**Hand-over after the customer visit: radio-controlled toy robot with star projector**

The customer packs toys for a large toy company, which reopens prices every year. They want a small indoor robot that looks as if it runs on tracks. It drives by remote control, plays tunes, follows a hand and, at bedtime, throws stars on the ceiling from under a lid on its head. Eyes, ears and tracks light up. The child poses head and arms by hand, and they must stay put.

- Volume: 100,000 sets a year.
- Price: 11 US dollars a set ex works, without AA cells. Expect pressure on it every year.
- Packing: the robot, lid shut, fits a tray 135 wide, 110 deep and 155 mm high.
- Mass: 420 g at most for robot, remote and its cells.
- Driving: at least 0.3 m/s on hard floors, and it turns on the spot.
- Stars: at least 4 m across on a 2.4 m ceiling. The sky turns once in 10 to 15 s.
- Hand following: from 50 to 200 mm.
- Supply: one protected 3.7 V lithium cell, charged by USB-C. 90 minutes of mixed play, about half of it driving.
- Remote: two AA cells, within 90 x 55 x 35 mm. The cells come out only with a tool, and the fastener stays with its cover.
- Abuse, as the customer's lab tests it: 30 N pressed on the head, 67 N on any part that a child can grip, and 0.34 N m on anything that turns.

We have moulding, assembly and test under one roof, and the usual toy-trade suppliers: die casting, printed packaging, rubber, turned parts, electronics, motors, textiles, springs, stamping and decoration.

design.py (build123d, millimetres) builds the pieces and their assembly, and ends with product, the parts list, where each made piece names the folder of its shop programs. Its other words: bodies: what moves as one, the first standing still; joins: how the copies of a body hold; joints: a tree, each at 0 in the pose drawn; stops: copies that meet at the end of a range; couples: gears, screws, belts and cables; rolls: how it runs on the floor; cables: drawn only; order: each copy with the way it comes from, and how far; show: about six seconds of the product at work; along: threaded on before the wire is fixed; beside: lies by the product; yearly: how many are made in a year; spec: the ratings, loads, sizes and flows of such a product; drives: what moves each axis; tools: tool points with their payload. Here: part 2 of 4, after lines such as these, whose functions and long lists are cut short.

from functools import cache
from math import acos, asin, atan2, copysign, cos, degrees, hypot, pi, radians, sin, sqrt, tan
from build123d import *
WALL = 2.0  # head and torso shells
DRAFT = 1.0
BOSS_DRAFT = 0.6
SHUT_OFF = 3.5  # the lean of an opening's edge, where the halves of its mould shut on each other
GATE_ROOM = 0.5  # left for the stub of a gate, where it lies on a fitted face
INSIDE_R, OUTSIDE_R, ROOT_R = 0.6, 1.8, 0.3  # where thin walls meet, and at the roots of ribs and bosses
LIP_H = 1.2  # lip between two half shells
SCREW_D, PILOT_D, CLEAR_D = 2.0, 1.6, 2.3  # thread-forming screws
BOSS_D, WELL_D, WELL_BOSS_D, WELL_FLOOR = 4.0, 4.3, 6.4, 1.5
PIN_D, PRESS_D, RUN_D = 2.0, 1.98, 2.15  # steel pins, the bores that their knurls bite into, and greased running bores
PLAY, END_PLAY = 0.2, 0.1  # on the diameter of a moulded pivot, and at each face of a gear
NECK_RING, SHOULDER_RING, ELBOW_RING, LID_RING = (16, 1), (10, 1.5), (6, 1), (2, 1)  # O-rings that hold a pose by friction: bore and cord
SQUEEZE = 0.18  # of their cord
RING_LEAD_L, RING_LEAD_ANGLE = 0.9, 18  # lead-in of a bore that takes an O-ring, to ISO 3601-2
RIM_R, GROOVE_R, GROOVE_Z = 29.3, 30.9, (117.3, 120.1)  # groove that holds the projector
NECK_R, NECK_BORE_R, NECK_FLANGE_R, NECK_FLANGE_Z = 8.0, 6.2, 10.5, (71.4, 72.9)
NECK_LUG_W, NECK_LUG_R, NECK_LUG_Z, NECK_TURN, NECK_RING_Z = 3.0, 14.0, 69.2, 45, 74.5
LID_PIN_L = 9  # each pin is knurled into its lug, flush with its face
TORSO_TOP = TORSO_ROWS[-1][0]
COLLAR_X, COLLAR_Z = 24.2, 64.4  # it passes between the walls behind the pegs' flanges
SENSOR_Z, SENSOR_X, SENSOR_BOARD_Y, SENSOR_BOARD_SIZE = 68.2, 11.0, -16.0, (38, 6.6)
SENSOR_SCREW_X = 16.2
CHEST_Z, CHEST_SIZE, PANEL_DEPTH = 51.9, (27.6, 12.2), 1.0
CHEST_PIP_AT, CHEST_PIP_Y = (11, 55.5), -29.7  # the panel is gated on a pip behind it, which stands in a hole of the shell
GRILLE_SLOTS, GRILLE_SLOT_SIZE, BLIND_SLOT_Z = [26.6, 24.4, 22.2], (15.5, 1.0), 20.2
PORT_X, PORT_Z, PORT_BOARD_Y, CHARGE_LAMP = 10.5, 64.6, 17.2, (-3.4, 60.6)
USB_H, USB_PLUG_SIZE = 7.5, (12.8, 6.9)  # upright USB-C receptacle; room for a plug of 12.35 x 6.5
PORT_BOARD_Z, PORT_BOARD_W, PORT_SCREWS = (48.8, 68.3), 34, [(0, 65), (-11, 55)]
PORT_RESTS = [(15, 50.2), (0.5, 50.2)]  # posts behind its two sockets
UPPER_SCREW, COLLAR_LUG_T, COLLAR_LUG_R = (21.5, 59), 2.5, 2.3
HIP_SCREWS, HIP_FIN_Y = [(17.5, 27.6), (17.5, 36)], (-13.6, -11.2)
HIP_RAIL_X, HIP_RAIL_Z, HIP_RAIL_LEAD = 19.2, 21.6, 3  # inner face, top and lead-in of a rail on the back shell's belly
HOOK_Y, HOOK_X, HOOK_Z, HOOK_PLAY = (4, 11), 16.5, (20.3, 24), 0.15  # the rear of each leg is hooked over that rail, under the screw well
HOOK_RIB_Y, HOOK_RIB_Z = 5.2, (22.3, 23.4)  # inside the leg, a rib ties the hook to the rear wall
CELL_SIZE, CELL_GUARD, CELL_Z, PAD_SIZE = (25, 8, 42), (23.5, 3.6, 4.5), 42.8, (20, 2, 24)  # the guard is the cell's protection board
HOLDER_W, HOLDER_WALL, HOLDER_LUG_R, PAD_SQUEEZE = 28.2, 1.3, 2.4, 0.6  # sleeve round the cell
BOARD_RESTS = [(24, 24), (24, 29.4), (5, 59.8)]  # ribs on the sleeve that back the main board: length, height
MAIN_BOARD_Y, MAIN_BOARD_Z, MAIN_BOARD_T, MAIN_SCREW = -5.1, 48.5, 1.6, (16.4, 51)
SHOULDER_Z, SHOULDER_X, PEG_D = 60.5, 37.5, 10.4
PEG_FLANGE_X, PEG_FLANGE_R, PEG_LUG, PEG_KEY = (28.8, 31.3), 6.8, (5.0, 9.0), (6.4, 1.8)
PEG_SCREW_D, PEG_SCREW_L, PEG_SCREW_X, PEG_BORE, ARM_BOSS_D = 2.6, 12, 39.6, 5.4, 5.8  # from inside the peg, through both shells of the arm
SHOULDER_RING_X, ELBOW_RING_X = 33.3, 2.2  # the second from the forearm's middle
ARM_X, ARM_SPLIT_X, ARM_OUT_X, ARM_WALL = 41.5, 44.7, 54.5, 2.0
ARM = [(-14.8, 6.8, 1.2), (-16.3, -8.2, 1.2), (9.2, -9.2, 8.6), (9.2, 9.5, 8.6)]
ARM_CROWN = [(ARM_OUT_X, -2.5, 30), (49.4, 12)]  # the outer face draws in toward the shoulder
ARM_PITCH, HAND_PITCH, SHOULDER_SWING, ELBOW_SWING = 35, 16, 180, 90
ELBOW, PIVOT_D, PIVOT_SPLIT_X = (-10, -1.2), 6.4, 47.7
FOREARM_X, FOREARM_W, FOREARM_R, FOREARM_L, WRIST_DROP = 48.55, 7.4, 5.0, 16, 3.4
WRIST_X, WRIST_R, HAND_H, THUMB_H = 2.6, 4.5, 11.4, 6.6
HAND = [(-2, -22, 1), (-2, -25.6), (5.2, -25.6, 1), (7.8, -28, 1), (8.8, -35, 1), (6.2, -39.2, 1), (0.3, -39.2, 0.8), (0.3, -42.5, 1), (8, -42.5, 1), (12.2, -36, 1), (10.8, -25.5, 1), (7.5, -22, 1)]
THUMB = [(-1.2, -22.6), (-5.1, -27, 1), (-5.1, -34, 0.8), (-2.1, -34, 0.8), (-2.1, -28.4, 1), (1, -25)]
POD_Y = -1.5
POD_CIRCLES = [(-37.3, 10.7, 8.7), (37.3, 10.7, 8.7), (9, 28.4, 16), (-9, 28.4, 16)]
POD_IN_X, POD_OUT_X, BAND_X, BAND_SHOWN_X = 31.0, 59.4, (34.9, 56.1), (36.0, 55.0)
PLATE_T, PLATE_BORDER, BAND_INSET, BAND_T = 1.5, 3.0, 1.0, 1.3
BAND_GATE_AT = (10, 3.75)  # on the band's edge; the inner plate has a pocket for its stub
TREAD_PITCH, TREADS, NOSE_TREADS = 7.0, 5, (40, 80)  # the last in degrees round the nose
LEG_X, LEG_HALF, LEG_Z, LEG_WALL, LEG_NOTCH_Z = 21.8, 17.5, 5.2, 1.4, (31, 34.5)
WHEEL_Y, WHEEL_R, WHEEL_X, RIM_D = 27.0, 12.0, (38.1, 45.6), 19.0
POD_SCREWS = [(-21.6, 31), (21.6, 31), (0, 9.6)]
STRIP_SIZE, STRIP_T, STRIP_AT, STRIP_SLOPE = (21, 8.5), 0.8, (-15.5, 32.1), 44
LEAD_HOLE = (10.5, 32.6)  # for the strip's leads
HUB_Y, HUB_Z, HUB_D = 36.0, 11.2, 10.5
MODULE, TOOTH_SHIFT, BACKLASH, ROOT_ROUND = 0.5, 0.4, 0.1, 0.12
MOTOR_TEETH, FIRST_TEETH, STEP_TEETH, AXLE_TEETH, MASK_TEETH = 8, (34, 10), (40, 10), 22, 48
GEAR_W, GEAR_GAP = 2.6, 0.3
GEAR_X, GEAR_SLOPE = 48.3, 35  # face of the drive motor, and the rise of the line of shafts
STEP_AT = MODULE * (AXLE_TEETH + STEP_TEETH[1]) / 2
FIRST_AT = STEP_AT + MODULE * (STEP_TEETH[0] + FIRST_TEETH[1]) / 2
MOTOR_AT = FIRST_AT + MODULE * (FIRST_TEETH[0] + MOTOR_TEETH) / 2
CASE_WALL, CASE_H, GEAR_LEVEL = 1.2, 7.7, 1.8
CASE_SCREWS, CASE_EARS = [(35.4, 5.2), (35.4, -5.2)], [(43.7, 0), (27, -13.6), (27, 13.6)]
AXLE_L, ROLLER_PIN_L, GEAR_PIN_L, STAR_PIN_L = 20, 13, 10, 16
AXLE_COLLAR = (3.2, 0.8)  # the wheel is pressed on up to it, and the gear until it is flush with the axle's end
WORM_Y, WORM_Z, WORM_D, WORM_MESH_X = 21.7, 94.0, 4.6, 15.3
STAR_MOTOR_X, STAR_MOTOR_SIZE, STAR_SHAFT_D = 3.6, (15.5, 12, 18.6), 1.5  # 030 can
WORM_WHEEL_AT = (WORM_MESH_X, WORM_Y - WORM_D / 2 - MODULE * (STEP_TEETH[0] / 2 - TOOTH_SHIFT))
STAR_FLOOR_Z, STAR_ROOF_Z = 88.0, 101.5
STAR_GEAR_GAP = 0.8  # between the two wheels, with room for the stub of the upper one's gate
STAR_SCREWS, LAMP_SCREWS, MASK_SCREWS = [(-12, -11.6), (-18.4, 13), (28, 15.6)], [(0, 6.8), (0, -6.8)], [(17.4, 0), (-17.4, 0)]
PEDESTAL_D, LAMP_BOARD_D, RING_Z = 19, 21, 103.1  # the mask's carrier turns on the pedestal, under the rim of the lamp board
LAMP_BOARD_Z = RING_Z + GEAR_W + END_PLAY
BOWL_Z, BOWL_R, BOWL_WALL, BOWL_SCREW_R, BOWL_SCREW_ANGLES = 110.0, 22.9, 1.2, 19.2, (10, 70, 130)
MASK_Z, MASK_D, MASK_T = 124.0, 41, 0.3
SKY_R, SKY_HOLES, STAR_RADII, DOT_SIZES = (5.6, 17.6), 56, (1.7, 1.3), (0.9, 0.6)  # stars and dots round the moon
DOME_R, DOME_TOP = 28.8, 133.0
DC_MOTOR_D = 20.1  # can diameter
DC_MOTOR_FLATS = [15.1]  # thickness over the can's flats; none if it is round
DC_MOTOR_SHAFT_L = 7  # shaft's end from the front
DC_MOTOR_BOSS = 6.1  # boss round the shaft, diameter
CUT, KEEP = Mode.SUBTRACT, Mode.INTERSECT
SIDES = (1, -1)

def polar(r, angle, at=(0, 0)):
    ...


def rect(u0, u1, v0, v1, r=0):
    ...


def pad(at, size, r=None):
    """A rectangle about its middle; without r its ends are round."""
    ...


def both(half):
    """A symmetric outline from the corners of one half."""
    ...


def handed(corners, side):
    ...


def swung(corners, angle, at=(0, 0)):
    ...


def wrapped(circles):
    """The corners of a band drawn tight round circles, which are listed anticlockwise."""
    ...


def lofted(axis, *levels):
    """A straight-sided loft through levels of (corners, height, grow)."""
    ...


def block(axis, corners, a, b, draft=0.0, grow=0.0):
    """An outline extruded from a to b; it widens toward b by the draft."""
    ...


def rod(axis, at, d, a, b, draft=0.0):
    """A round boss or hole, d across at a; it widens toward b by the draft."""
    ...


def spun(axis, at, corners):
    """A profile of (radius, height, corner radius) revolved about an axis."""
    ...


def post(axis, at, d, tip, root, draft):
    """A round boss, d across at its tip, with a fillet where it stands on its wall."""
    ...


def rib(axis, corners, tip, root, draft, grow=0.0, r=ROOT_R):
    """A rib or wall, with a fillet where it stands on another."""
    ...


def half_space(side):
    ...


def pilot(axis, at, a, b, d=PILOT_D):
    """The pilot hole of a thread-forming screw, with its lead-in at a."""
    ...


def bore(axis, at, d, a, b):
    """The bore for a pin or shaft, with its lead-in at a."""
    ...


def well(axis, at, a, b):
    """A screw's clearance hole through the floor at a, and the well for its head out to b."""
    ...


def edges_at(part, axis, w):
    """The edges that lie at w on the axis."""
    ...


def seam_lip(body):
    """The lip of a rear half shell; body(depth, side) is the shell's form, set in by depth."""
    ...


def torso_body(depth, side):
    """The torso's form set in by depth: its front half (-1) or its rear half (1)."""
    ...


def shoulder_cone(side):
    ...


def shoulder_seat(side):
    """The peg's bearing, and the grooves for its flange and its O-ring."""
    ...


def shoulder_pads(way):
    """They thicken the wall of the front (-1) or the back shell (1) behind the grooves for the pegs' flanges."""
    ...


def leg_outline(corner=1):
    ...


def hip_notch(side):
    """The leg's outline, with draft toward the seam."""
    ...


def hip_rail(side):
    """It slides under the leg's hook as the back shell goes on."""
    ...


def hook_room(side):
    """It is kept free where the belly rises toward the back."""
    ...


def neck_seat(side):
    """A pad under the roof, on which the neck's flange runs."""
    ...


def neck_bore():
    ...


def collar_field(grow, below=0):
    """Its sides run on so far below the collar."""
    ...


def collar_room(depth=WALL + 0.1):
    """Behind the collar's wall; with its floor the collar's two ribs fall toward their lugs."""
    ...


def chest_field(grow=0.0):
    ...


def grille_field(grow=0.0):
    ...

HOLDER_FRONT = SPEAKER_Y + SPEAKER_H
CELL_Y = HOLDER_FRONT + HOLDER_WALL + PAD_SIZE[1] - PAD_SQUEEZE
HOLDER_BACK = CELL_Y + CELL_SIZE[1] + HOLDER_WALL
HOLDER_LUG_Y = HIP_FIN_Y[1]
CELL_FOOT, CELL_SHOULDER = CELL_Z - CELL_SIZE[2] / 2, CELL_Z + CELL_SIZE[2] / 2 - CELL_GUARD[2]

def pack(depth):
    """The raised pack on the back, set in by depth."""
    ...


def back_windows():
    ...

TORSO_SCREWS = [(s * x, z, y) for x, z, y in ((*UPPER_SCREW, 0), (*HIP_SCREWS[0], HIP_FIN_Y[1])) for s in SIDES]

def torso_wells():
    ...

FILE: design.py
@cache
def make_back_shell():
    with BuildPart() as room:
        add([torso_body(WALL, 1), pack(WALL), hook_room(1), hook_room(-1)])
        add([hip_rail(s) for s in SIDES], mode=CUT)
        add([*(rod("y", (x, z), WELL_BOSS_D, y, 30, BOSS_DRAFT) for x, z, y in TORSO_SCREWS), *(rod("y", at, BOSS_D, PORT_BOARD_Y, 30, BOSS_DRAFT) for at in PORT_SCREWS), neck_seat(1)], mode=CUT)
        add([*shoulder_pads(1), *(rod("y", at, 2, PORT_BOARD_Y, 30, BOSS_DRAFT) for at in PORT_RESTS)], mode=CUT)
        gusset = rect(UPPER_SCREW[0], PEG_FLANGE_X[0], UPPER_SCREW[1] - WALL / 2, UPPER_SCREW[1] + WALL / 2)  # from the screw well to the shoulder's seat
        add([block("y", handed(gusset, s), PEG_D / 2, 30, BOSS_DRAFT) for s in SIDES], mode=CUT)
        stop_x = swung([(NECK_LUG_W / 2, NECK_LUG_R)], -NECK_TURN)[0][0] + 0.05
        add([block("y", handed(rect(stop_x, stop_x + 1.6, NECK_LUG_Z + 0.3, 80), s), 5, 30, BOSS_DRAFT) for s in SIDES], mode=CUT)  # ribs that stop the neck's lug
    with BuildPart() as back:
        add(torso_body(0, 1))
        add(block("y", pad((0, TORSO_TOP + 2), (10, 10)), NECK_FLANGE_R, 25, DRAFT) - torso_body(0.5, 1), mode=CUT)  # half-round dimple behind the neck
        add(pack(0))
        add(seam_lip(torso_body) - block("z", rect(-40, 40, -5, 5), SHOULDER_Z - 13.7, 90))
        add([shoulder_cone(s) & half_space(1) for s in SIDES])
        add(room.part, mode=CUT)
        add([rod("y", (x, z), WELL_BOSS_D, y, 0, BOSS_DRAFT) for x, z, y in TORSO_SCREWS if y < 0])
        stops = block("y", rect(-40, 40, 40, 80), PEG_LUG[0] / 2 + 0.03, 20) - rod("x", (0, SHOULDER_Z), 2 * PEG_FLANGE_R + 0.6, -40, 40)  # the shoulder lugs end here
        add([shoulder_seat(s) - (stops & block("x", rect(-1, 21, 39, 81), s * (PEG_FLANGE_X[0] - 0.5), s * (PEG_FLANGE_X[1] + 0.5))) for s in SIDES], mode=CUT)
        add([neck_bore(), hip_notch(1), hip_notch(-1), *back_windows()], mode=CUT)
        add(block("y", pad((-PORT_X, PORT_Z), USB_PLUG_SIZE, 1.5), PORT_BOARD_Y + USB_H + 0.2, 28, DRAFT), mode=CUT)
        add([*torso_wells(), *(pilot("y", at, PORT_BOARD_Y, PORT_BOARD_Y + 4.7) for at in PORT_SCREWS)], mode=CUT)
    return back.part


SENSORS = [(0, 5), (SENSOR_X, 3), (-SENSOR_X, 3)]  # place and size of the receiver and the two emitters


def sensor_hole(x, d):
    """The seat of a 3 or 5 mm LED case, and the mouth in front of it."""
    y = SENSOR_BOARD_Y - 1
    return spun("y", (x, SENSOR_Z), [(0, y + 0.5), (d / 2 + 0.1, y + 0.5), (d / 2 + 0.15, y - 3), (d / 4 + 1.6, -34), (0, -34)])


@cache
def make_collar():
    (x, z), r = UPPER_SCREW, COLLAR_LUG_R
    with BuildPart() as room:
        add(torso_body(WALL, -1))
        add([neck_seat(-1), *(rod("y", (at, SENSOR_Z), d + 2.4, SENSOR_BOARD_Y - 1.2, -34, DRAFT) for at, d in SENSORS)], mode=CUT)  # light baffles
        add([rod("y", (s * SENSOR_SCREW_X, SENSOR_Z), BOSS_D, SENSOR_BOARD_Y, -34, BOSS_DRAFT) for s in SIDES], mode=CUT)
        add([block("y", handed(rect(SENSOR_X, SENSOR_SCREW_X, SENSOR_Z - 1.4, SENSOR_Z + 1.4), s), SENSOR_BOARD_Y - 1.3, -34, DRAFT) for s in SIDES], mode=CUT)
        add([block("y", pad((s * x, 71), (2, 18), 0), 0, -30, BOSS_DRAFT) for s in SIDES], mode=CUT)
    with BuildPart() as collar:
        add(torso_body(0, -1))
        add(block("y", rect(-30, 30, SENSOR_Z + 1.6, SENSOR_Z + 2.2), -10, -40) - torso_body(0.35, -1), mode=CUT)  # crease over the sensors
        add(room.part, mode=CUT)
        add(collar_field(-0.05) + collar_room(), mode=KEEP)
        lug = both([(1, COLLAR_Z), (1, COLLAR_Z - 1.9), (r, z + 1.4), (r, z - r, r - 0.1)])
        add([block("y", swung(lug, 0, (s * x, 0)), 0, -COLLAR_LUG_T) for s in SIDES])  # lugs between the shells
        add([neck_bore(), *(sensor_hole(*sensor) for sensor in SENSORS), *(rod("y", (s * x, z), CLEAR_D, 1, -3) for s in SIDES)], mode=CUT)
        add([pilot("y", (s * SENSOR_SCREW_X, SENSOR_Z), SENSOR_BOARD_Y, SENSOR_BOARD_Y - 4.6) for s in SIDES], mode=CUT)
    return collar.part


@cache
def make_chest_panel():
    with BuildPart() as panel:
        add(chest_field())
        add(torso_body(-0.2, -1), mode=KEEP)
        add(torso_body(PANEL_DEPTH - 0.04, -1), mode=CUT)
        add(rod("y", CHEST_PIP_AT, 1.4, CHEST_PIP_Y, CHEST_PIP_Y - 1.5, DRAFT))
    return panel.part


@cache
def make_belly_grille():
    with BuildPart() as grille:
        add(grille_field())
        add(torso_body(-0.2, -1), mode=KEEP)
        add(torso_body(PANEL_DEPTH - 0.04, -1), mode=CUT)
        add([block("y", pad((0, z), GRILLE_SLOT_SIZE), -14, -40) for z in GRILLE_SLOTS], mode=CUT)
        add(block("y", pad((0, BLIND_SLOT_Z), (GRILLE_SLOT_SIZE[0] - 1, 0.7)), -14, -40) - torso_body(0.04, -1), mode=CUT)
    return grille.part


@cache
def make_cell_pad():
    with BuildPart() as foam:
        with BuildSketch():
            RectangleRounded(PAD_SIZE[0], PAD_SIZE[2], 2)
        extrude(amount=PAD_SIZE[1])
    return foam.part


def cell_pocket():
    """Open below; the cell's protection board and leads stand out through the slot at the top."""
    half, top = CELL_SIZE[0] / 2 + 0.2, CELL_SHOULDER + 0.2
    slot = pad((0, CELL_Y + CELL_SIZE[1] / 2), (CELL_GUARD[0] + 0.6, CELL_GUARD[1] + 0.6), 0.5)
    return block("z", rect(-half, half, HOLDER_FRONT + HOLDER_WALL, HOLDER_BACK - HOLDER_WALL, 1), top, 0, 0.52) + block("z", slot, top, top + 2)


@cache
def make_cell_holder():
    """It shields the pouch from the grille and from the main board's pins, clamps the speaker and backs the board."""
    half, lugs = HOLDER_W / 2, (MAIN_SCREW, HIP_SCREWS[1])
    with BuildPart() as holder:
        add(block("y", both([(8.4, CELL_FOOT - 0.6), (8.9, CELL_FOOT), (11.5, CELL_FOOT), (half, CELL_FOOT + 0.8), (half, CELL_SHOULDER + 0.2 + HOLDER_WALL, 0.5)]), HOLDER_BACK, HOLDER_FRONT, -0.55))
        for s in SIDES:
            add([block("y", handed([(half - 1, z - 3.6), (x + HOLDER_LUG_R, z - 2.2, 2), (x + HOLDER_LUG_R, z + 2.2, 2), (half - 1, z + 3.6)], s), HOLDER_BACK, HOLDER_LUG_Y) for x, z in lugs])
            add(rod("y", (s * MAIN_SCREW[0], MAIN_SCREW[1]), BOSS_D + 0.2, MAIN_BOARD_Y, HOLDER_BACK, BOSS_DRAFT))
            add([rod("y", (s * x, z), CLEAR_D, HOLDER_LUG_Y, MAIN_BOARD_Y, BOSS_DRAFT) for x, z in lugs], mode=CUT)
        add([block("y", pad((0, z), (length, 1), 0), MAIN_BOARD_Y, HOLDER_BACK, BOSS_DRAFT) for length, z in BOARD_RESTS])
        add(cell_pocket(), mode=CUT)
    return holder.part


# ======== Arms: about the shoulder's axis, reaching along -y

@cache
def make_shoulder_peg():
    (a, b), (lug_w, lug_r), (key, key_l) = PEG_FLANGE_X, PEG_LUG, PEG_KEY
    with BuildPart() as peg:
        add(spun("x", (0, 0), [(PEG_BORE / 2 + 0.15, a + 0.05), (PEG_FLANGE_R, a + 0.05), (PEG_FLANGE_R - 0.03, b - 0.05), (PEG_D / 2, b - 0.05), (PEG_D / 2 - 0.11, ARM_X), (0, ARM_X),
                               (0, PEG_SCREW_X), (PEG_BORE / 2, PEG_SCREW_X)]))
        add(block("x", rect(-lug_w / 2, lug_w / 2, -lug_r, -PEG_D / 2), a + 0.05, b - 0.4, -BOSS_DRAFT))  # stop lug
        add(block("x", pad((0, 0), (key, key), 0.5), ARM_X, ARM_X + key_l, -BOSS_DRAFT))  # square key
        add(rod("x", (0, 0), PEG_SCREW_D + 0.2, ARM_X + key_l, PEG_SCREW_X, BOSS_DRAFT), mode=CUT)
    return peg.part


FOREARM_SLOPE = degrees(atan2(WRIST_DROP, FOREARM_L))


def elbow_mouth():
    """The opening in which the forearm swings; its two edges are the elbow's stops."""
    r = FOREARM_R + 0.03
    mouth = swung([(r, r), (-20, r), (-20, -20), (r, -20)], HAND_PITCH + FOREARM_SLOPE - ARM_PITCH, ELBOW)
    return block("x", mouth, ARM_OUT_X - ARM_WALL, ARM_SPLIT_X - 1, BOSS_DRAFT)


@cache
def make_left_outer_arm():
    deep = ARM_OUT_X - ARM_WALL
    (top_y, top_z, _), (low_y, low_z, _), *rear = ARM
    long = [(top_y - 10, top_z - 1.1), (low_y - 10, low_z + 0.4), *rear]
    crown = lambda depth: block("z", [(40, -40), (ARM_OUT_X, -40), *ARM_CROWN, (40, ARM_CROWN[-1][1])], -20, 20, grow=-depth)
    rim = lambda part: [edge for edge in part.edges() if edge.bounding_box().min.X > ARM_SPLIT_X + 1 and edge.bounding_box().size.Y + (edge.center().Y > 9) > 0.01]
    with BuildPart() as room:
        add(block("x", long, ARM_SPLIT_X, ARM_OUT_X + 1, -2, -ARM_WALL) & crown(ARM_WALL))
        chamfer(rim(room), 0.9)
        add(rod("x", (0, 0), ARM_BOSS_D, ARM_SPLIT_X, ARM_OUT_X, BOSS_DRAFT), mode=CUT)  # boss for the peg's screw, ribbed to the walls
        add([block("x", swung(rect(0, 10, -0.55, 0.55), angle), ARM_SPLIT_X + LIP_H + 0.1, ARM_OUT_X, BOSS_DRAFT) for angle in (-90, 0, 90)], mode=CUT)
    with BuildPart() as shell:
        add(block("x", long, ARM_SPLIT_X, ARM_OUT_X + 1, -2) & crown(0))
        fillet(rim(shell), 2.7)
        add(block("x", long, ARM_SPLIT_X, ARM_SPLIT_X + 3, -2, 0.45) & block("x", rect(0, 12, -12, 12), ARM_SPLIT_X, ARM_OUT_X, -2))  # band round the shoulder
        add(room.part - block("x", rect(-30, top_y + ARM_WALL + 0.3, -12, 12), ARM_SPLIT_X, ARM_OUT_X, 2), mode=CUT)
        add(block("x", [(top_y + 0.5, top_z + 5), (low_y - 0.5, low_z - 5), (-40, -20), (-40, 20)], ARM_SPLIT_X, ARM_OUT_X, 2), mode=CUT)
        add([elbow_mouth(), block("x", [(-20, -2), (-15.2, -2), (-15.7, -6.1, 3), (-10, -6.6), (-6.2, -8.3), (-20, -12)], deep - 0.1, ARM_OUT_X + 1, 2)], mode=CUT)
        add(block("x", swung(pad((0, 8.3), (8, 1.8), 0.8), 6.4), ARM_SPLIT_X, ARM_OUT_X - 4.6, -2))  # pad on the shoulder
        add(spun("x", ELBOW, [(0, PIVOT_SPLIT_X), (PIVOT_D / 2 - 0.3, PIVOT_SPLIT_X), (PIVOT_D / 2, PIVOT_SPLIT_X + 0.6), (PIVOT_D / 2, deep + 0.1), (0, deep + 0.1)]))
        add(rod("x", ELBOW, PIVOT_D + ELBOW_RING[1], FOREARM_X + ELBOW_RING_X + 0.7 * ELBOW_RING[1], deep + 0.1, BOSS_DRAFT))  # it keeps the O-ring behind the lead-in
        add([pilot("x", ELBOW, PIVOT_SPLIT_X, deep + 0.2), pilot("x", (0, 0), ARM_SPLIT_X, PEG_SCREW_X + PEG_SCREW_L + 0.6, 0.8 * PEG_SCREW_D)], mode=CUT)
    return shell.part


@cache
def make_left_inner_arm():
    key, key_l = PEG_KEY
    with BuildPart() as shell:
        add(block("x", ARM, ARM_SPLIT_X, ARM_X, -5))
        add(block("z", [(ARM_X - 0.18, -4.4), (ARM_X + 2.1, -17), (ARM_X - 1, -17)], -12, 12), mode=CUT)
        add((block("x", ARM, ARM_SPLIT_X, ARM_SPLIT_X + LIP_H, grow=-ARM_WALL - 0.12) - block("x", ARM, ARM_SPLIT_X, ARM_SPLIT_X + 2, grow=-ARM_WALL - 1.1)) & block("x", rect(-3.5, 12, -12, 12), 40, 50))  # lip
        add(rod("x", ELBOW, PIVOT_D, PIVOT_SPLIT_X, ARM_SPLIT_X))
        add(well("x", ELBOW, PIVOT_SPLIT_X, ARM_X), mode=CUT)
        add([block("x", swung(pad((0, 0), (key + 0.15, key + 0.15), 0.4), -ARM_PITCH), ARM_X, ARM_X + key_l), rod("x", (0, 0), PEG_SCREW_D + 0.3, ARM_X, 46)], mode=CUT)
    return shell.part


def forearm_section(x, y, depth=0.0):
    z, w, h = y * tan(radians(FOREARM_SLOPE)), FOREARM_W / 2 - depth, FOREARM_R / cos(radians(FOREARM_SLOPE)) - depth
    return [(x + w, z), (x + w - 0.15, z + h, 0.8), (x - w + 0.15, z + h, 0.8), (x - w, z), (x - w + 0.15, z - h, 0.8), (x + w - 0.15, z - h, 0.8)], y, 0


def elbow_bore():
    """With the seat of the elbow's O-ring, and its lead-in."""
    cord, r, face = ELBOW_RING[1], (PIVOT_D + PLAY) / 2, FOREARM_W / 2
    seat, floor = PIVOT_D / 2 + (1 - SQUEEZE) * cord - 0.05, ELBOW_RING_X - cord / 2 - 0.05
    mouth = seat + (RING_LEAD_L + 0.2) * tan(radians(RING_LEAD_ANGLE))
    return spun("x", (0, 0), [(0, -FOREARM_W), (r, -FOREARM_W), (r, floor), (seat, floor), (seat, face - RING_LEAD_L, 1), (mouth, face + 0.2), (mouth, 40), (0, 40)])


@cache
def make_left_forearm():
    """About the elbow's axis."""
    w, mid = FOREARM_W / 2, -WRIST_DROP
    with BuildPart() as forearm:
        add(spun("x", (0, 0), [(0, -w - 0.05), (FOREARM_R - 0.05, -w + 0.2, 0.6), (FOREARM_R - 0.05, w - 0.2, 0.6), (0, w + 0.05)]))
        add(lofted("y", forearm_section(0, -0.5), forearm_section(0, -10.5), forearm_section(WRIST_X - 0.8, -FOREARM_L)))
        add(spun("y", (WRIST_X, mid), [(0, -15), (WRIST_R - 0.9, -15), (WRIST_R + 0.4, -18.6, 4), (WRIST_R - 1.3, -21), (WRIST_R - 1, -23), (0, -23)]))
        for way in SIDES:  # two fingers and half the thumb to each side of the parting
            add(lofted("z", (HAND, mid, -0.2), (HAND, mid + way * 0.35, 0), (HAND, mid + way * HAND_H / 4, -0.06)))
            add(lofted("z", (HAND, mid + way * HAND_H / 4, -0.35), (HAND, mid + way * (HAND_H / 2 - 0.5), -0.42), (HAND, mid + way * HAND_H / 2, -0.7)))
            add(block("z", THUMB, mid, mid + way * THUMB_H / 2, -2))
        add([rod("z", at, 1.0, mid - 8, mid + 8) for at in ((12, -33), (10.4, -39.2), (5, -42.6))], mode=CUT)  # knuckle creases
        add(block("z", [(-1.9, -5.2, 0.8), (-1.9, -11), (-0.3, -14.4, 0.5), (3.2, -14.4, 0.5), (1.9, -11), (1.9, -5.2, 0.8)], 0.4, -12, DRAFT), mode=CUT)  # cored from below
        add(block("z", pad((WRIST_X, -19), (2.8, 6)), mid + 1.4, -12, DRAFT), mode=CUT)
        add(elbow_bore(), mode=CUT)
    return forearm.part


def make_right_outer_arm():
    return mirror(make_left_outer_arm(), Plane.YZ)


def make_right_inner_arm():
    return mirror(make_left_inner_arm(), Plane.YZ)


def make_right_forearm():
    return mirror(make_left_forearm(), Plane.YZ)


# ======== Pods

POD = wrapped(POD_CIRCLES)
WHEEL_AT = (-WHEEL_Y, WHEEL_R)
ROLLER_AT = (WHEEL_Y, WHEEL_R)


def on_pod(at):
    """A point of the gear case as (y, z) of the pod."""
    return swung([at], GEAR_SLOPE, WHEEL_AT)[0]


def hip_screw_holes(side=1):
    return [rod("y", (side * x, z), CLEAR_D, HIP_FIN_Y[1] - POD_Y + 0.01, -70) for x, z in HIP_SCREWS]


def motor_window():
    return [rod("x", on_pod((MOTOR_AT, 0)), DC_MOTOR_BOSS + 0.15, LEG_X - 0.5, LEG_X + LEG_WALL + 0.5), rod("x", LEAD_HOLE, 3.4, LEG_X - 0.5, LEG_X + LEG_WALL + 0.5),
            block("x", swung(pad((MOTOR_AT, 0), (3.4, 16.6)), GEAR_SLOPE, WHEEL_AT), LEG_X - 0.5, LEG_X + LEG_WALL + 0.5)]


HOOK_SPAN = [y - POD_Y for y in HOOK_Y]


def hip_hook():
    """A block on the leg's floor; its back rises at 45 degrees, beside the back shell's screw well."""
    (low, high), knee = HOOK_Z, HIP_RAIL_X - HOOK_PLAY
    top = high + LEG_X - knee
    profile = [(HOOK_X, low - 1), (LEG_X, low - 1), (LEG_X, top), (knee, high), (HOOK_X, high - 0.05)]
    return block("x", rect(*HOOK_SPAN, low, top), HOOK_X, LEG_X, BOSS_DRAFT) & block("y", profile, HOOK_SPAN[0] - 1, HOOK_SPAN[1] + 1)


def hook_window():
    """Through it the mould's core forms the hook's throat."""
    return block("x", rect(HOOK_SPAN[0] - 0.1, HOOK_SPAN[1] + 0.1, HOOK_Z[0] - 0.1, HIP_RAIL_Z + HOOK_PLAY), HIP_RAIL_X - HOOK_PLAY, LEG_X + LEG_WALL + 0.5, SHUT_OFF)


@cache
def make_left_inner_plate():
    inside, panel, floor = BAND_X[0], BAND_X[0] - PLATE_T, LEG_X + LEG_WALL
    notches = [handed(rect(LEG_HALF - 2.6, LEG_HALF + 3, *LEG_NOTCH_Z), s) for s in SIDES]
    shelf = swung(rect(-STRIP_SIZE[0] / 2, STRIP_SIZE[0] / 2 + 2, -1.1, 0), STRIP_SLOPE, STRIP_AT)
    posts = [on_pod(at) for at in CASE_EARS[:2]]
    with BuildPart() as leg:
        add(rib("x", leg_outline(), LEG_X, panel, 0.7, -0.1, INSIDE_R))
        add([block("x", notch, panel, LEG_X - 1, DRAFT) for notch in notches], mode=CUT)
    with BuildPart() as room:
        add(block("x", leg_outline(LEG_WALL + INSIDE_R + 0.2), inside + 1, floor, -0.7, 0.15 - LEG_WALL))
        fillet(edges_at(room, "x", floor), INSIDE_R)
        add([rib("x", notch, inside + 1, floor, DRAFT, 1.1, INSIDE_R) for notch in notches], mode=CUT)
        add([rib("x", shelf, WHEEL_X[1] - 1, floor, BOSS_DRAFT), post("x", POD_SCREWS[2], WELL_BOSS_D, inside, floor, BOSS_DRAFT)], mode=CUT)
        add(block("x", rect(HOOK_RIB_Y - POD_Y, LEG_HALF, *HOOK_RIB_Z), POD_IN_X, floor, BOSS_DRAFT), mode=CUT)
    with BuildPart() as recess:
        add(block("x", POD, panel, POD_IN_X - 1, 3, -PLATE_BORDER - 0.1))
        fillet(edges_at(recess, "x", panel), INSIDE_R)
        add(block("x", rect(1 - LEG_HALF, LEG_HALF - 1, 0, LEG_Z + 1), POD_IN_X - 1, inside, DRAFT), mode=CUT)  # the leg stands on the border
    with BuildPart() as plate:
        add(block("x", POD, BAND_SHOWN_X[0], POD_IN_X, -DRAFT))
        fillet(plate.faces().sort_by(Axis.X)[0].edges(), 1.0)
        add([recess.part, block("x", POD, inside, inside + 2, grow=0.08 - BAND_INSET)], mode=CUT)
        add(block("x", pad(BAND_GATE_AT, (3, 1.6), 0.5), inside - GATE_ROOM, inside, DRAFT), mode=CUT)
        add(leg.part)
        add([spun("x", at, [(0, POD_IN_X - 0.2), (2.8, POD_IN_X - 0.2, 0.8), (3, inside), (2.2, inside), (2.1, WHEEL_X[0] - 0.3), (0, WHEEL_X[0] - 0.3)]) for at in (WHEEL_AT, ROLLER_AT)])
        add(room.part, mode=CUT)
        add(block("x", shelf, WHEEL_X[1] - 1, inside, BOSS_DRAFT))  # shelf for the light strip
        add([post("x", at, BOSS_D, GEAR_X, floor, BOSS_DRAFT) for at in posts])  # posts for the gear case
        fin = rect(HIP_FIN_Y[0] - POD_Y, HIP_FIN_Y[1] - POD_Y, HIP_SCREWS[0][1] - 2.8, HIP_SCREWS[1][1] + 2.8)
        add(block("x", fin, HIP_SCREWS[0][0], HIP_SCREWS[0][0] - 2.8, -BOSS_DRAFT, -0.03) + block("x", fin, HIP_SCREWS[0][0], LEG_X, BOSS_DRAFT, -0.03))  # hip fin
        add(hip_hook())
        add([*hip_screw_holes(), *motor_window(), hook_window(), *(pilot("x", at, GEAR_X, GEAR_X - 7) for at in posts)], mode=CUT)
        add([rod("x", WHEEL_AT, RUN_D, POD_IN_X + 1.3, WHEEL_X[0]), rod("x", ROLLER_AT, PRESS_D, POD_IN_X + 1.3, WHEEL_X[0])], mode=CUT)
        add([well("x", POD_SCREWS[2], inside, LEG_X - 1), *(rod("x", at, CLEAR_D, panel - 0.5, inside + 1) for at in POD_SCREWS[:2])], mode=CUT)
    return plate.part


@cache
def make_outer_plate():
    face, inside = POD_OUT_X, POD_OUT_X - PLATE_T - 0.1
    with BuildPart() as recess:  # a mock running gear: a toothed track under a pointed armour plate
        add(block("x", both([(HUB_Y + 1, 5.4, 2), (HUB_Y + 1.5, 17.5, 2), (25.5, 29.5, 1), (4, 13.5, 1)]), face - 0.6, face + 1))
        add([block("x", swung(both([(1.9, 0), (1.1, 3.4, 0.6)]), 0, (k * 7.4, 4.8)), face - 1, face + 2) for k in range(-3, 4)], mode=CUT)
    with BuildPart() as plate:
        add(block("x", POD, BAND_SHOWN_X[1], face, -DRAFT))
        fillet(plate.faces().sort_by(Axis.X)[-1].edges(), 1.2)
        add([block("x", POD, inside, BAND_X[1], 3, -BAND_INSET - BAND_T), block("x", POD, BAND_X[1], BAND_X[1] - 2, grow=-0.12 - BAND_INSET), recess.part], mode=CUT)
        for s in SIDES:
            add(spun("x", (s * HUB_Y, HUB_Z), [(0, face - 0.8), (HUB_D / 2, face - 0.8), (HUB_D / 2 - 0.3, face + 0.4), (3.9, face + 0.4), (3.6, face - 0.3), (2.4, face - 0.3), (2.1, face + 0.4), (0, face + 0.4)]))
            add(block("x", handed([(6.5, 25.3, 0.4), (8.3, 23.6, 0.4), (19.6, 33.6, 0.4), (17.8, 35.4, 0.4)], s), face - 0.3, face + 0.6, -12))  # slashes
            add(block("x", handed([(17.6, 24.6), (20, 26.2), (33, 23), (33.8, 21.8)], s), face - 0.8, face - 0.2, -12))  # struts under the chevron
        add(block("x", [(0, 12.2, 1), (24.6, 29.6, 0.5), (22.8, 31.7, 0.5), (0, 15.9, 1), (-22.8, 31.7, 0.5), (-24.6, 29.6, 0.5)], face - 0.8, face + 0.6, -12))  # chevron
        add(block("x", both([(5, 27.8, 0.8), (9, 41.2, 0.8)]), face - 0.3, face + 0.7, -12))  # shield, with two louvres
        add([block("x", both([(w, z), (w + 0.8, z + 3.2)]), face, face + 1, 12) for w, z in ((3.4, 30.4), (5, 35.6))], mode=CUT)
        add([rod("x", at, BOSS_D, BAND_X[0], inside + 0.3, BOSS_DRAFT) for at in POD_SCREWS])
        add([pilot("x", at, BAND_X[0], BAND_X[0] + 8) for at in POD_SCREWS], mode=CUT)
    return plate.part


def band_openings():
    """For wheel and roller."""
    return [block("x", pad((s * WHEEL_Y, 3), (20, 7), 0), WHEEL_X[1] + 0.8, BAND_X[0] - 1, SHUT_OFF) for s in SIDES]

@cache
def make_left_band():
    y, z, r = POD_CIRCLES[0]
    top = POD_CIRCLES[3]
    normal = degrees(atan2(top[1] - z, top[0] - y) + acos((r - top[2]) / hypot(top[0] - y, top[1] - z)))
    with BuildPart() as band:
        add(block("x", POD, *BAND_X, -0.55, -BAND_INSET))
        add(block("x", POD, *BAND_X, 0.55, -BAND_INSET - BAND_T - 0.2), mode=CUT)
        places = [*((k * TREAD_PITCH, 0) for k in range(TREADS)), *((0, angle) for angle in NOSE_TREADS)]
        treads = [swung(rect(r - BAND_INSET - 0.25, r + 1, -along - 0.9, -along), normal + angle, (y, z)) for along, angle in places]
        add([block("x", tread, BAND_X[0] - 1, BAND_X[1] + 1, 0.55, -0.1) for tread in treads], mode=CUT)
        add(band_openings(), mode=CUT)
    return band.part


def make_right_inner_plate():
    return mirror(make_left_inner_plate(), Plane.YZ)


def make_right_band():
    return mirror(make_left_band(), Plane.YZ)


@cache
def make_wheel():
    """About z, from its inner face."""
    w, r = WHEEL_X[1] - WHEEL_X[0], RIM_D / 2
    hub = w - AXLE_COLLAR[1]
    with BuildPart() as wheel:
        add(spun("z", (0, 0), [(PRESS_D / 2, 0), (r + 1, 0), (r + 0.95, 1), (r, 1), (r - 0.1, w), (r - 1.3, w), (r - 1.45, 1.4), (2.4, 1.4), (2.25, hub), (PRESS_D / 2 + 0.3, hub), (PRESS_D / 2, hub - 0.8)]))
        add([block("z", swung(rect(2, r - 1, -0.45, 0.45), 60 * k), w - 1.5, 1, BOSS_DRAFT) for k in range(6)])  # spokes
    return wheel.part


@cache
def make_tyre():
    w = WHEEL_X[1] - WHEEL_X[0]
    with BuildPart() as tyre:
        add(spun("z", (0, 0), [(RIM_D / 2 - 0.24, 1), (WHEEL_R, 1, 0.8), (WHEEL_R, w, 0.8), (RIM_D / 2 - 0.34, w)]))  # 2.5% under the rim
    return tyre.part


@cache
def make_roller():
    with BuildPart() as roller:
        add(spun("z", (0, 0), [(RUN_D / 2, 0), (2.3, 0), (2.4, 2.3), (WHEEL_R - 1.7, 2.3), (WHEEL_R - 1.6, 0), (WHEEL_R - 0.5, 0), (WHEEL_R, 2.8), (WHEEL_R, 3.2), (WHEEL_R - 0.5, 6),
                               (WHEEL_R - 1.6, 6), (WHEEL_R - 1.7, 3.7), (2.4, 3.7), (2.3, 6), (RUN_D / 2, 6)]))
    return roller.part


ROLLER_PIN_PROFILE = [(0, 0), (PIN_D / 2 - 0.2, 0), (PIN_D / 2, 0.3), (PIN_D / 2, ROLLER_PIN_L - 1), (1.9, ROLLER_PIN_L - 1), (1.9, ROLLER_PIN_L - 0.3), (1.6, ROLLER_PIN_L), (0, ROLLER_PIN_L)]


def pin_profile(length):
    return [(0, 0), (PIN_D / 2 - 0.2, 0), (PIN_D / 2, 0.3), (PIN_D / 2, length - 0.3), (PIN_D / 2 - 0.2, length), (0, length)]


def plain_pin(length):
    with BuildPart() as pin:
        add(spun("z", (0, 0), pin_profile(length)))
    return pin.part


AXLE_X = GEAR_X + GEAR_LEVEL + GEAR_W - AXLE_L  # its inner end


def axle_profile():
    r, top = AXLE_COLLAR[0] / 2, WHEEL_X[1] - AXLE_X
    shank = pin_profile(AXLE_L)
    return [*shank[:3], (PIN_D / 2, top - AXLE_COLLAR[1]), (r, top - AXLE_COLLAR[1]), (r, top), (PIN_D / 2, top), *shank[3:]]


def make_axle():  # knurled under wheel and gear
    with BuildPart() as axle:
        add(spun("z", (0, 0), axle_profile()))
    return axle.part


def make_lid_pin():  # knurled where it sits in the head
    return plain_pin(LID_PIN_L)


def make_gear_pin():  # knurled where it sits in the gear case
    return plain_pin(GEAR_PIN_L)


def make_projector_pin():  # knurled where it sits in the projector's base
    return plain_pin(STAR_PIN_L)


def make_roller_pin():  # knurled at its tip
    with BuildPart() as pin:
        add(spun("z", (0, 0), ROLLER_PIN_PROFILE))
    return pin.part


# ======== Gears: about z, with a tooth on +x

def tip_radius(teeth):
    return MODULE * (teeth / 2 + (0.85 + TOOTH_SHIFT if teeth < 12 else 1 - TOOTH_SHIFT))


def toothed(teeth, a, b):
    """Involute teeth at 20 degrees, with rounded roots; pinions are shifted out and wheels in by the same amount."""
    shift, pressure = TOOTH_SHIFT if teeth < 12 else -TOOTH_SHIFT, radians(20)
    pitch = MODULE * teeth / 2
    base, root, tip = pitch * cos(pressure), pitch + MODULE * (shift - 1.25), tip_radius(teeth)
    involute = lambda angle: tan(angle) - angle
    half = lambda r: degrees((MODULE * (pi / 2 + 2 * shift * tan(pressure)) - BACKLASH / 2) / (2 * pitch) + involute(pressure) - involute(acos(min(base / r, 1))))
    heel = root + ROOT_ROUND
    foot, edges = max(base, heel), []
    for k in range(teeth):
        at = lambda r, way, step=0: Vector(*polar(r, 360 * (k + step) / teeth + way * half(r)), a)
        edges += [Edge.make_three_point_arc(*(at(r, way) for r in (foot, (foot + tip) / 2, tip))) for way in SIDES]
        edges += [Edge.make_line(at(heel, way), at(foot, way)) for way in SIDES if foot > heel]
        edges += [Edge.make_line(at(tip, -1), at(tip, 1)), Edge.make_three_point_arc(at(heel, 1), at(root, 0, 0.5), at(heel, -1, 1))]
    return Solid.extrude(Face(Wire(edges)), (0, 0, b - a))


def meshed(phase, teeth, toward, other):
    """The angle of a gear that meshes with one at that phase, and lies in that direction from it."""
    return toward + 180 - 180 / other + (toward - phase) * teeth / other


GEAR_H = 2 * GEAR_W + GEAR_GAP


def double_gear(teeth, height=GEAR_H):
    with BuildPart() as gear:
        add([toothed(teeth[0], 0, GEAR_W), toothed(teeth[1], GEAR_W, height)])
        rim = tip_radius(teeth[0]) - 2.4
        add(spun("z", (0, 0), [(2.6, 0), (rim, 0), (rim - 0.1, 1), (2.7, 1)]), mode=CUT)
        add(bore("z", (0, 0), RUN_D, 0, height), mode=CUT)
        if height > GEAR_H:  # a long bore has draft
            add(rod("z", (0, 0), RUN_D, GEAR_W, height, 0.55), mode=CUT)
    return gear.part


@cache
def make_first_gear():
    return double_gear(FIRST_TEETH)


@cache
def make_step_gear():
    return double_gear(STEP_TEETH)


@cache
def make_motor_pinion():  # pressed on until it is flush with the shaft's end
    length = DC_MOTOR_SHAFT_L - GEAR_LEVEL
    with BuildPart() as pinion:
        add(toothed(MOTOR_TEETH, 0, length))
        add(bore("z", (0, 0), PRESS_D, 0, length), mode=CUT)
    return pinion.part


@cache
def make_axle_gear():
    with BuildPart() as gear:
        add(toothed(AXLE_TEETH, 0, GEAR_W))
        add(bore("z", (0, 0), PRESS_D, 0, GEAR_W), mode=CUT)
    return gear.part


# ======== Gear case: about the axle, x toward the motor, z outward from the motor's face

def can(d, flats, a, b, draft=0.0):
    """The section of a flat-sided motor, with its flats facing x."""
    return rod("z", (0, 0), d, a, b, draft) & block("z", pad((0, 0), (flats, d + 5), 0), a, b, draft)


def case_form(depth, a, b, draft, r=0):
    """The gear case's outline, set in by depth; r rounds its edge at a."""
    rooms = [rod("z", (x, 0), 2 * (tip_radius(teeth) + 0.35 + CASE_WALL - depth), a, b, draft) for x, teeth in ((0, AXLE_TEETH), (STEP_AT, STEP_TEETH[0]), (FIRST_AT, FIRST_TEETH[0]))]
    rooms.append(Pos(MOTOR_AT, 0) * can(DC_MOTOR_D + 2.6 - 2 * depth, DC_MOTOR_FLATS[0] + 4.4 - 2 * depth, a, b, draft))
    rooms = [room.fillet(r, edges_at(room, "z", a)) if r else room for room in rooms]
    return rooms[0].fuse(*rooms[1:])


CASE_BOSS_Z, CASE_BEARING_Z, GEAR_PIN_Z = CASE_H - 2.2, WHEEL_X[1] + END_PLAY - GEAR_X, CASE_H + CASE_WALL - GEAR_PIN_L


@cache
def make_gear_case():
    with BuildPart() as motor_seat:
        add(Pos(MOTOR_AT, 0) * can(DC_MOTOR_D + 0.04, DC_MOTOR_FLATS[0] + 0.04, 0, -3.5, BOSS_DRAFT))
        fillet(edges_at(motor_seat, "z", 0), INSIDE_R)
    with BuildPart() as case:
        add(case_form(0, 0, CASE_H, -DRAFT))
        add([block("z", swung(rect(-6, 2.7, -2.7, 2.7, 2.6), degrees(atan2(y, (x - MOTOR_AT) * (y == 0))), (x, y)), 0, WELL_FLOOR) for x, y in CASE_EARS])
        add(Pos(MOTOR_AT, 0) * can(DC_MOTOR_D + 2.4, DC_MOTOR_FLATS[0] + 2.5, 0, -3.5, -BOSS_DRAFT))
        add([case_form(CASE_WALL, CASE_WALL, CASE_H, DRAFT, INSIDE_R), motor_seat.part], mode=CUT)
        add([post("z", at, BOSS_D, CASE_BOSS_Z, CASE_WALL, BOSS_DRAFT) for at in CASE_SCREWS])
        for x, end in ((0, CASE_BEARING_Z), (STEP_AT, GEAR_PIN_Z - 0.95), (FIRST_AT, GEAR_PIN_Z - 0.95)):  # only the axle's boss reaches the wheel
            add([post("z", (x, 0), 4.1, end, 0, DRAFT), post("z", (x, 0), 3.6, GEAR_LEVEL - END_PLAY, CASE_WALL, 0)])
        add([rod("z", (0, 0), RUN_D, -3, 3), rod("z", (MOTOR_AT, 0), DC_MOTOR_BOSS + 0.1, 0, 3), *(rod("z", (x, 0), PRESS_D, GEAR_PIN_Z, 3) for x in (STEP_AT, FIRST_AT))], mode=CUT)
        add([*(pilot("z", at, CASE_BOSS_Z, 0) for at in CASE_SCREWS), *(rod("z", at, CLEAR_D, -1, 3) for at in CASE_EARS)], mode=CUT)
    return case.part


@cache
def make_gear_cover():
    top = CASE_H + CASE_WALL
    with BuildPart() as cover:
        add(case_form(0.08, CASE_H, top, 0))
        add([rod("z", at, 6.2, CASE_BOSS_Z, CASE_H, DRAFT) for at in CASE_SCREWS])
        add([rod("z", (x, 0), 3.6, CASE_H, GEAR_LEVEL + GEAR_H + END_PLAY) for x in (STEP_AT, FIRST_AT)])
        add([rod("z", (x, 0), PIN_D + 0.12, CASE_H - 1, top) for x in (STEP_AT, FIRST_AT)], mode=CUT)
        add([well("z", at, CASE_BOSS_Z, top) for at in CASE_SCREWS], mode=CUT)
    return cover.part


# ======== Star projector

MASK_GEAR_REACH, STEP_REACH = MODULE * (MASK_TEETH + STEP_TEETH[1]) / 2, MODULE * sum(STEP_TEETH) / 2
MID_GEAR_ANGLE = degrees(atan2(WORM_WHEEL_AT[1], WORM_WHEEL_AT[0]) - acos((hypot(*WORM_WHEEL_AT) ** 2 + MASK_GEAR_REACH ** 2 - STEP_REACH ** 2) / (2 * hypot(*WORM_WHEEL_AT) * MASK_GEAR_REACH)))
MID_GEAR_AT = polar(MASK_GEAR_REACH, MID_GEAR_ANGLE)
STAR_LEVELS = [WORM_Z - GEAR_W / 2 + k * (GEAR_W + STAR_GEAR_GAP) for k in range(2)]
STAR_MOTOR_BACK, STAR_PIN_Z, STAR_TOP = STAR_MOTOR_X - STAR_MOTOR_SIZE[2], STAR_FLOOR_Z + 0.4, STAR_ROOF_Z + CASE_WALL
BOWL_SCREWS = [polar(BOWL_SCREW_R, angle) for angle in BOWL_SCREW_ANGLES]
STAR_CASE = wrapped([(0, 0, 14), (*MID_GEAR_AT, 12), (*WORM_WHEEL_AT, 12), (20.6, WORM_Y + 1.3, 3.4), (STAR_MOTOR_X, WORM_Y + 6.3, 3), *((STAR_MOTOR_BACK + 1.5, WORM_Y + s * 6.3, 3) for s in SIDES)])
WORM_LEAD, WORM_X = pi * MODULE, (STAR_MOTOR_X + 1.7, WORM_MESH_X - 3.6, WORM_MESH_X + 3.6, WORM_MESH_X + 6.2)  # hub, thread, journal, end


def star_motor_seat():
    """The motor's bosses and terminals and the worm's journal, which the two halves of the case close round."""
    at = (WORM_Y, WORM_Z)
    return [rod("x", at, 4.1, STAR_MOTOR_X - 1, STAR_MOTOR_X + 2), block("x", pad(at, (11.6, 4.2), 1), STAR_MOTOR_BACK + 1, STAR_MOTOR_BACK - 4), rod("x", at, RUN_D, WORM_X[2], WORM_X[3] + 0.3)]


def star_case_half(end):
    """A tub from the worm's axis to the inside of its floor or roof, with the cross walls for motor and worm."""
    way = copysign(1, end - WORM_Z)
    with BuildPart() as room:
        add(block("z", STAR_CASE, WORM_Z, end, -DRAFT, -CASE_WALL))
        fillet(edges_at(room, "z", end), INSIDE_R)
        add([rib("z", rect(x, x + 1.2, WORM_Y - reach, 34), WORM_Z, end, BOSS_DRAFT) for x, reach in ((STAR_MOTOR_X + 0.15, 6.8), (WORM_X[2] + 0.3, 2.2))], mode=CUT)
    with BuildPart() as half:
        add(block("z", STAR_CASE, WORM_Z, end + way * CASE_WALL, -DRAFT))
        fillet(edges_at(half, "z", end + way * CASE_WALL), OUTSIDE_R)
        add([room.part, *star_motor_seat()], mode=CUT)
    return half.part


def star_ear(at, end, draft):
    return block("z", swung(rect(-3.4, 2.3, -2.3, 2.3, 2.2), degrees(atan2(at[1] - 8, at[0] - 4)), at), WORM_Z, end, draft)


@cache
def make_projector_base():
    with BuildPart() as base:
        add(star_case_half(STAR_FLOOR_Z))
        add([star_ear(at, WORM_Z - 4.6, -DRAFT) - block("z", STAR_CASE, 80, WORM_Z, grow=-0.6) for at in STAR_SCREWS])
        for at, top in zip((WORM_WHEEL_AT, MID_GEAR_AT), STAR_LEVELS):
            add(post("z", at, 3.9, top - END_PLAY, STAR_FLOOR_Z, BOSS_DRAFT))
            add(bore("z", at, PRESS_D, top - END_PLAY, STAR_PIN_Z), mode=CUT)
        add([pilot("z", at, WORM_Z, WORM_Z - 5) for at in STAR_SCREWS], mode=CUT)
    return base.part


def cover_pilots():
    return [*(pilot("z", at, LAMP_BOARD_Z, LAMP_BOARD_Z - 5.6) for at in LAMP_SCREWS), *(pilot("z", at, BOWL_Z, BOWL_Z - 5.6) for at in BOWL_SCREWS)]


MID_HOLE_D = 2 * tip_radius(STEP_TEETH[1]) + 0.7


def mid_gear_hole():
    return rod("z", MID_GEAR_AT, MID_HOLE_D, STAR_TOP, WORM_Z, BOSS_DRAFT)


def lamp_lead_notch():
    return block("z", rect(-16, -12, -2.8, 2.8), WORM_Z + 3.4, WORM_Z, SHUT_OFF)


@cache
def make_projector_cover():
    r, pin_top = PEDESTAL_D / 2, STAR_PIN_Z + STAR_PIN_L
    with BuildPart() as cover:
        add(star_case_half(STAR_ROOF_Z))
        add([star_ear(at, WORM_Z + WELL_FLOOR, 0) - block("z", STAR_CASE, 80, 100, grow=-0.6) for at in STAR_SCREWS])
        add([rib("z", rect(x, x + 1.1, WORM_Y - 5, WORM_Y + 5), WORM_Z + STAR_MOTOR_SIZE[1] / 2, STAR_ROOF_Z, 0) for x in (STAR_MOTOR_X - 4, STAR_MOTOR_BACK + 5)])
        add([post("z", at, d, face + END_PLAY, STAR_ROOF_Z, DRAFT) for at, d, face in ((WORM_WHEEL_AT, 3.9, STAR_LEVELS[0] + GEAR_H), (MID_GEAR_AT, MID_HOLE_D + 2.2, STAR_LEVELS[1] + GEAR_W))])
        add(spun("z", (0, 0), [(r - 1.4, STAR_TOP, INSIDE_R), (r - 1.4 - INSIDE_R, STAR_TOP), (r - 1.4 - INSIDE_R, STAR_TOP - 0.2), (r + 1.2, STAR_TOP - 0.2), (r + 1.2, RING_Z - END_PLAY),
                               (r, RING_Z - END_PLAY, ROOT_R), (r, LAMP_BOARD_Z - 0.3), (r - 0.3, LAMP_BOARD_Z), (r - 1.3, LAMP_BOARD_Z)]))  # pedestal
        add([post("z", at, BOSS_D, tip, root, DRAFT) for at in LAMP_SCREWS for tip, root in ((LAMP_BOARD_Z, STAR_TOP), (LAMP_BOARD_Z - 6.6, STAR_ROOF_Z))])
        add([*(post("z", at, BOSS_D, BOWL_Z, STAR_TOP, DRAFT) for at in BOWL_SCREWS), post("z", WORM_WHEEL_AT, BOSS_D, pin_top + 1.2, STAR_TOP, DRAFT)])
        add([mid_gear_hole(), bore("z", WORM_WHEEL_AT, PIN_D + 0.12, STAR_LEVELS[0] + GEAR_H + END_PLAY, pin_top + 0.2)], mode=CUT)
        add([block("z", pad((-5.2, 0), (3.6, 7.4)), STAR_ROOF_Z, STAR_TOP), lamp_lead_notch()], mode=CUT)  # the way of the lamp's lead
        add([*cover_pilots(), *(rod("z", at, CLEAR_D, 90, 97) for at in STAR_SCREWS)], mode=CUT)
    return cover.part


MID_GEAR_H = RING_Z + GEAR_W - GEAR_GAP - STAR_LEVELS[1]


@cache
def make_mid_gear():
    """Its long pinion reaches through the cover to the mask's carrier."""
    return double_gear(STEP_TEETH, MID_GEAR_H)


def worm_bore():
    return bore("z", (0, 0), STAR_SHAFT_D - 0.03, 0, 7.5)


@cache
def make_worm():
    """About z, from its hub's end; one start, right-handed."""
    hub, thread, journal, end = (x - WORM_X[0] for x in WORM_X)
    r, flank = WORM_D / 2, tan(radians(20))
    gap = lambda at: WORM_LEAD / 4 + 0.09 + (at - r) * flank
    root, first = r - 1.2 * MODULE, WORM_MESH_X - WORM_X[0] - 3 * WORM_LEAD
    groove = Face(Wire.make_polygon([(at, 0, first + way * gap(at)) for at, way in ((root, -1), (r + 0.6, -1), (r + 0.6, 1), (root, 1))]))
    turn = Solid.sweep(groove, Wire([Edge.make_helix(WORM_LEAD, WORM_LEAD, r, (0, 0, first))]), is_frenet=True)
    with BuildPart() as worm:
        add(rod("z", (0, 0), WORM_D + 1.8 * MODULE, thread, journal).rotate(Axis.Z, 90))
        for k in range(6):
            add(turn.moved(Pos(0, 0, k * WORM_LEAD)), mode=CUT)
        add([rod("z", (0, 0), 2 * root - 0.1, hub, thread), rod("z", (0, 0), 4.2, hub, thread - 1), rod("z", (0, 0), PIN_D, journal, end)])
        add(worm_bore(), mode=CUT)
    return worm.part


CARRIER_NECK, CARRIER_RIM, CARRIER_LEDGE = tip_radius(MASK_TEETH) + 0.1, MASK_D / 2 + 0.2, RING_Z + GEAR_W


def carrier_room():
    return spun("z", (0, 0), [(0, CARRIER_LEDGE), (CARRIER_NECK - 1.4, CARRIER_LEDGE, INSIDE_R), (14.6, 114.6, OUTSIDE_R), (CARRIER_RIM - 1.4, 117.9, INSIDE_R), (CARRIER_RIM - 1.2, MASK_Z), (0, MASK_Z)])


@cache
def make_mask_carrier():
    """A light-tight drum on a ring gear; the lamp stands inside it, and the mask closes it."""
    with BuildPart() as room:
        add(carrier_room())
        for x, y in MASK_SCREWS:
            add(block("z", pad((x + copysign(2, x), y), (2 * BOSS_D, BOSS_D)), MASK_Z, RING_Z, BOSS_DRAFT), mode=CUT)
    with BuildPart() as carrier:
        add(toothed(MASK_TEETH, RING_Z, CARRIER_LEDGE))
        add(spun("z", (0, 0), [(0, CARRIER_LEDGE), (CARRIER_NECK, CARRIER_LEDGE), (15.6, 113.8, INSIDE_R), (CARRIER_RIM - 0.2, 117.2, OUTSIDE_R), (CARRIER_RIM, MASK_Z), (0, MASK_Z)]))
        add([room.part, bore("z", (0, 0), PEDESTAL_D + PLAY, RING_Z, CARRIER_LEDGE), *(pilot("z", at, MASK_Z, MASK_Z - 5.3) for at in MASK_SCREWS)], mode=CUT)
    return carrier.part


def star(at, r, turn):
    return [(*polar(r if k % 2 else 0.45 * r, turn + 36 * k, at), 0.15) for k in range(10)]


def sky():
    """The places of the stars and dots: a sunflower's spiral, which leaves out the screws' seats."""
    inner, outer = SKY_R
    places = [(k, polar(sqrt(inner ** 2 + (outer ** 2 - inner ** 2) * k / (SKY_HOLES - 1)), 137.5 * k)) for k in range(SKY_HOLES)]
    return [(k, at) for k, at in places if all(hypot(at[0] - x, at[1] - y) > 4.2 for x, y in MASK_SCREWS)]


MASK_STARS = [star(at, STAR_RADII[k % 7 > 0], 20 * k) for k, at in sky() if k % 7 in (0, 3)]
MASK_DOTS = [(at, DOT_SIZES[k % 2]) for k, at in sky() if k % 7 not in (0, 3)]
MASK_MOON = [(2.6, -3.6, 0.15), (-2.4, -2.9, 2.8), (-2.4, 2.9, 2.8), (2.6, 3.6, 0.15), (-0.8, 1.8, 2.6), (-0.8, -1.8, 2.6)]
MASK_HOLES = [*MASK_DOTS, *((at, CLEAR_D) for at in MASK_SCREWS)]


@cache
def make_star_mask():
    with BuildPart() as mask:
        add(rod("z", (0, 0), MASK_D, 0, MASK_T))
        add([*(rod("z", at, d, 0, 1) for at, d in MASK_HOLES), *(block("z", hole, 0, 1) for hole in (MASK_MOON, *MASK_STARS))], mode=CUT)
    return mask.part


DOME_SEAT_Z = (GROOVE_Z[0] + GROOVE_Z[1]) / 2


@cache
def make_projector_bowl():
    """It hangs the projector in the head's groove."""
    low, hole, floor = GROOVE_Z[0] + 0.07, BOWL_SCREW_R - 3.2, BOWL_Z + BOWL_WALL
    with BuildPart() as bowl:
        add(spun("z", (0, 0), [(hole, BOWL_Z), (BOWL_R, BOWL_Z, OUTSIDE_R), (BOWL_R + 0.4, low, INSIDE_R), (GROOVE_R - 0.15, low), (GROOVE_R - 0.15, DOME_SEAT_Z),
                               (BOWL_R + 0.5 - BOWL_WALL, DOME_SEAT_Z, OUTSIDE_R), (BOWL_R - BOWL_WALL, floor, INSIDE_R), (hole, floor)]))
        add(block("z", rect(-2.9, 2.9, -32.3 + GATE_ROOM, -30.5), low, DOME_SEAT_Z))  # key against turning
        add([rod("z", at, CLEAR_D, BOWL_Z, floor) for at in BOWL_SCREWS], mode=CUT)
    return bowl.part


@cache
def make_projector_dome():
    high = GROOVE_Z[1] - 0.04
    with BuildPart() as dome:
        with BuildSketch(Plane.XZ):
            with BuildLine():
                Polyline((DOME_R - 1.6, DOME_SEAT_Z + 1), (DOME_R - 1.6, DOME_SEAT_Z), (GROOVE_R - 0.15, DOME_SEAT_Z), (GROOVE_R - 0.15, high), (DOME_R, high))
                TangentArc((0, DOME_TOP), (DOME_R, high), tangent=(1, 0))
                TangentArc((0, DOME_TOP - 1.3), (DOME_R - 1.6, DOME_SEAT_Z + 1), tangent=(1, 0))
                Line((0, DOME_TOP), (0, DOME_TOP - 1.3))
            make_face()
        revolve(axis=Axis.Z)
        add(block("z", rect(-10, 10, GROOVE_R - 0.15 - GATE_ROOM, 40), DOME_SEAT_Z, high), mode=CUT)  # flat for the gate
    return dome.part
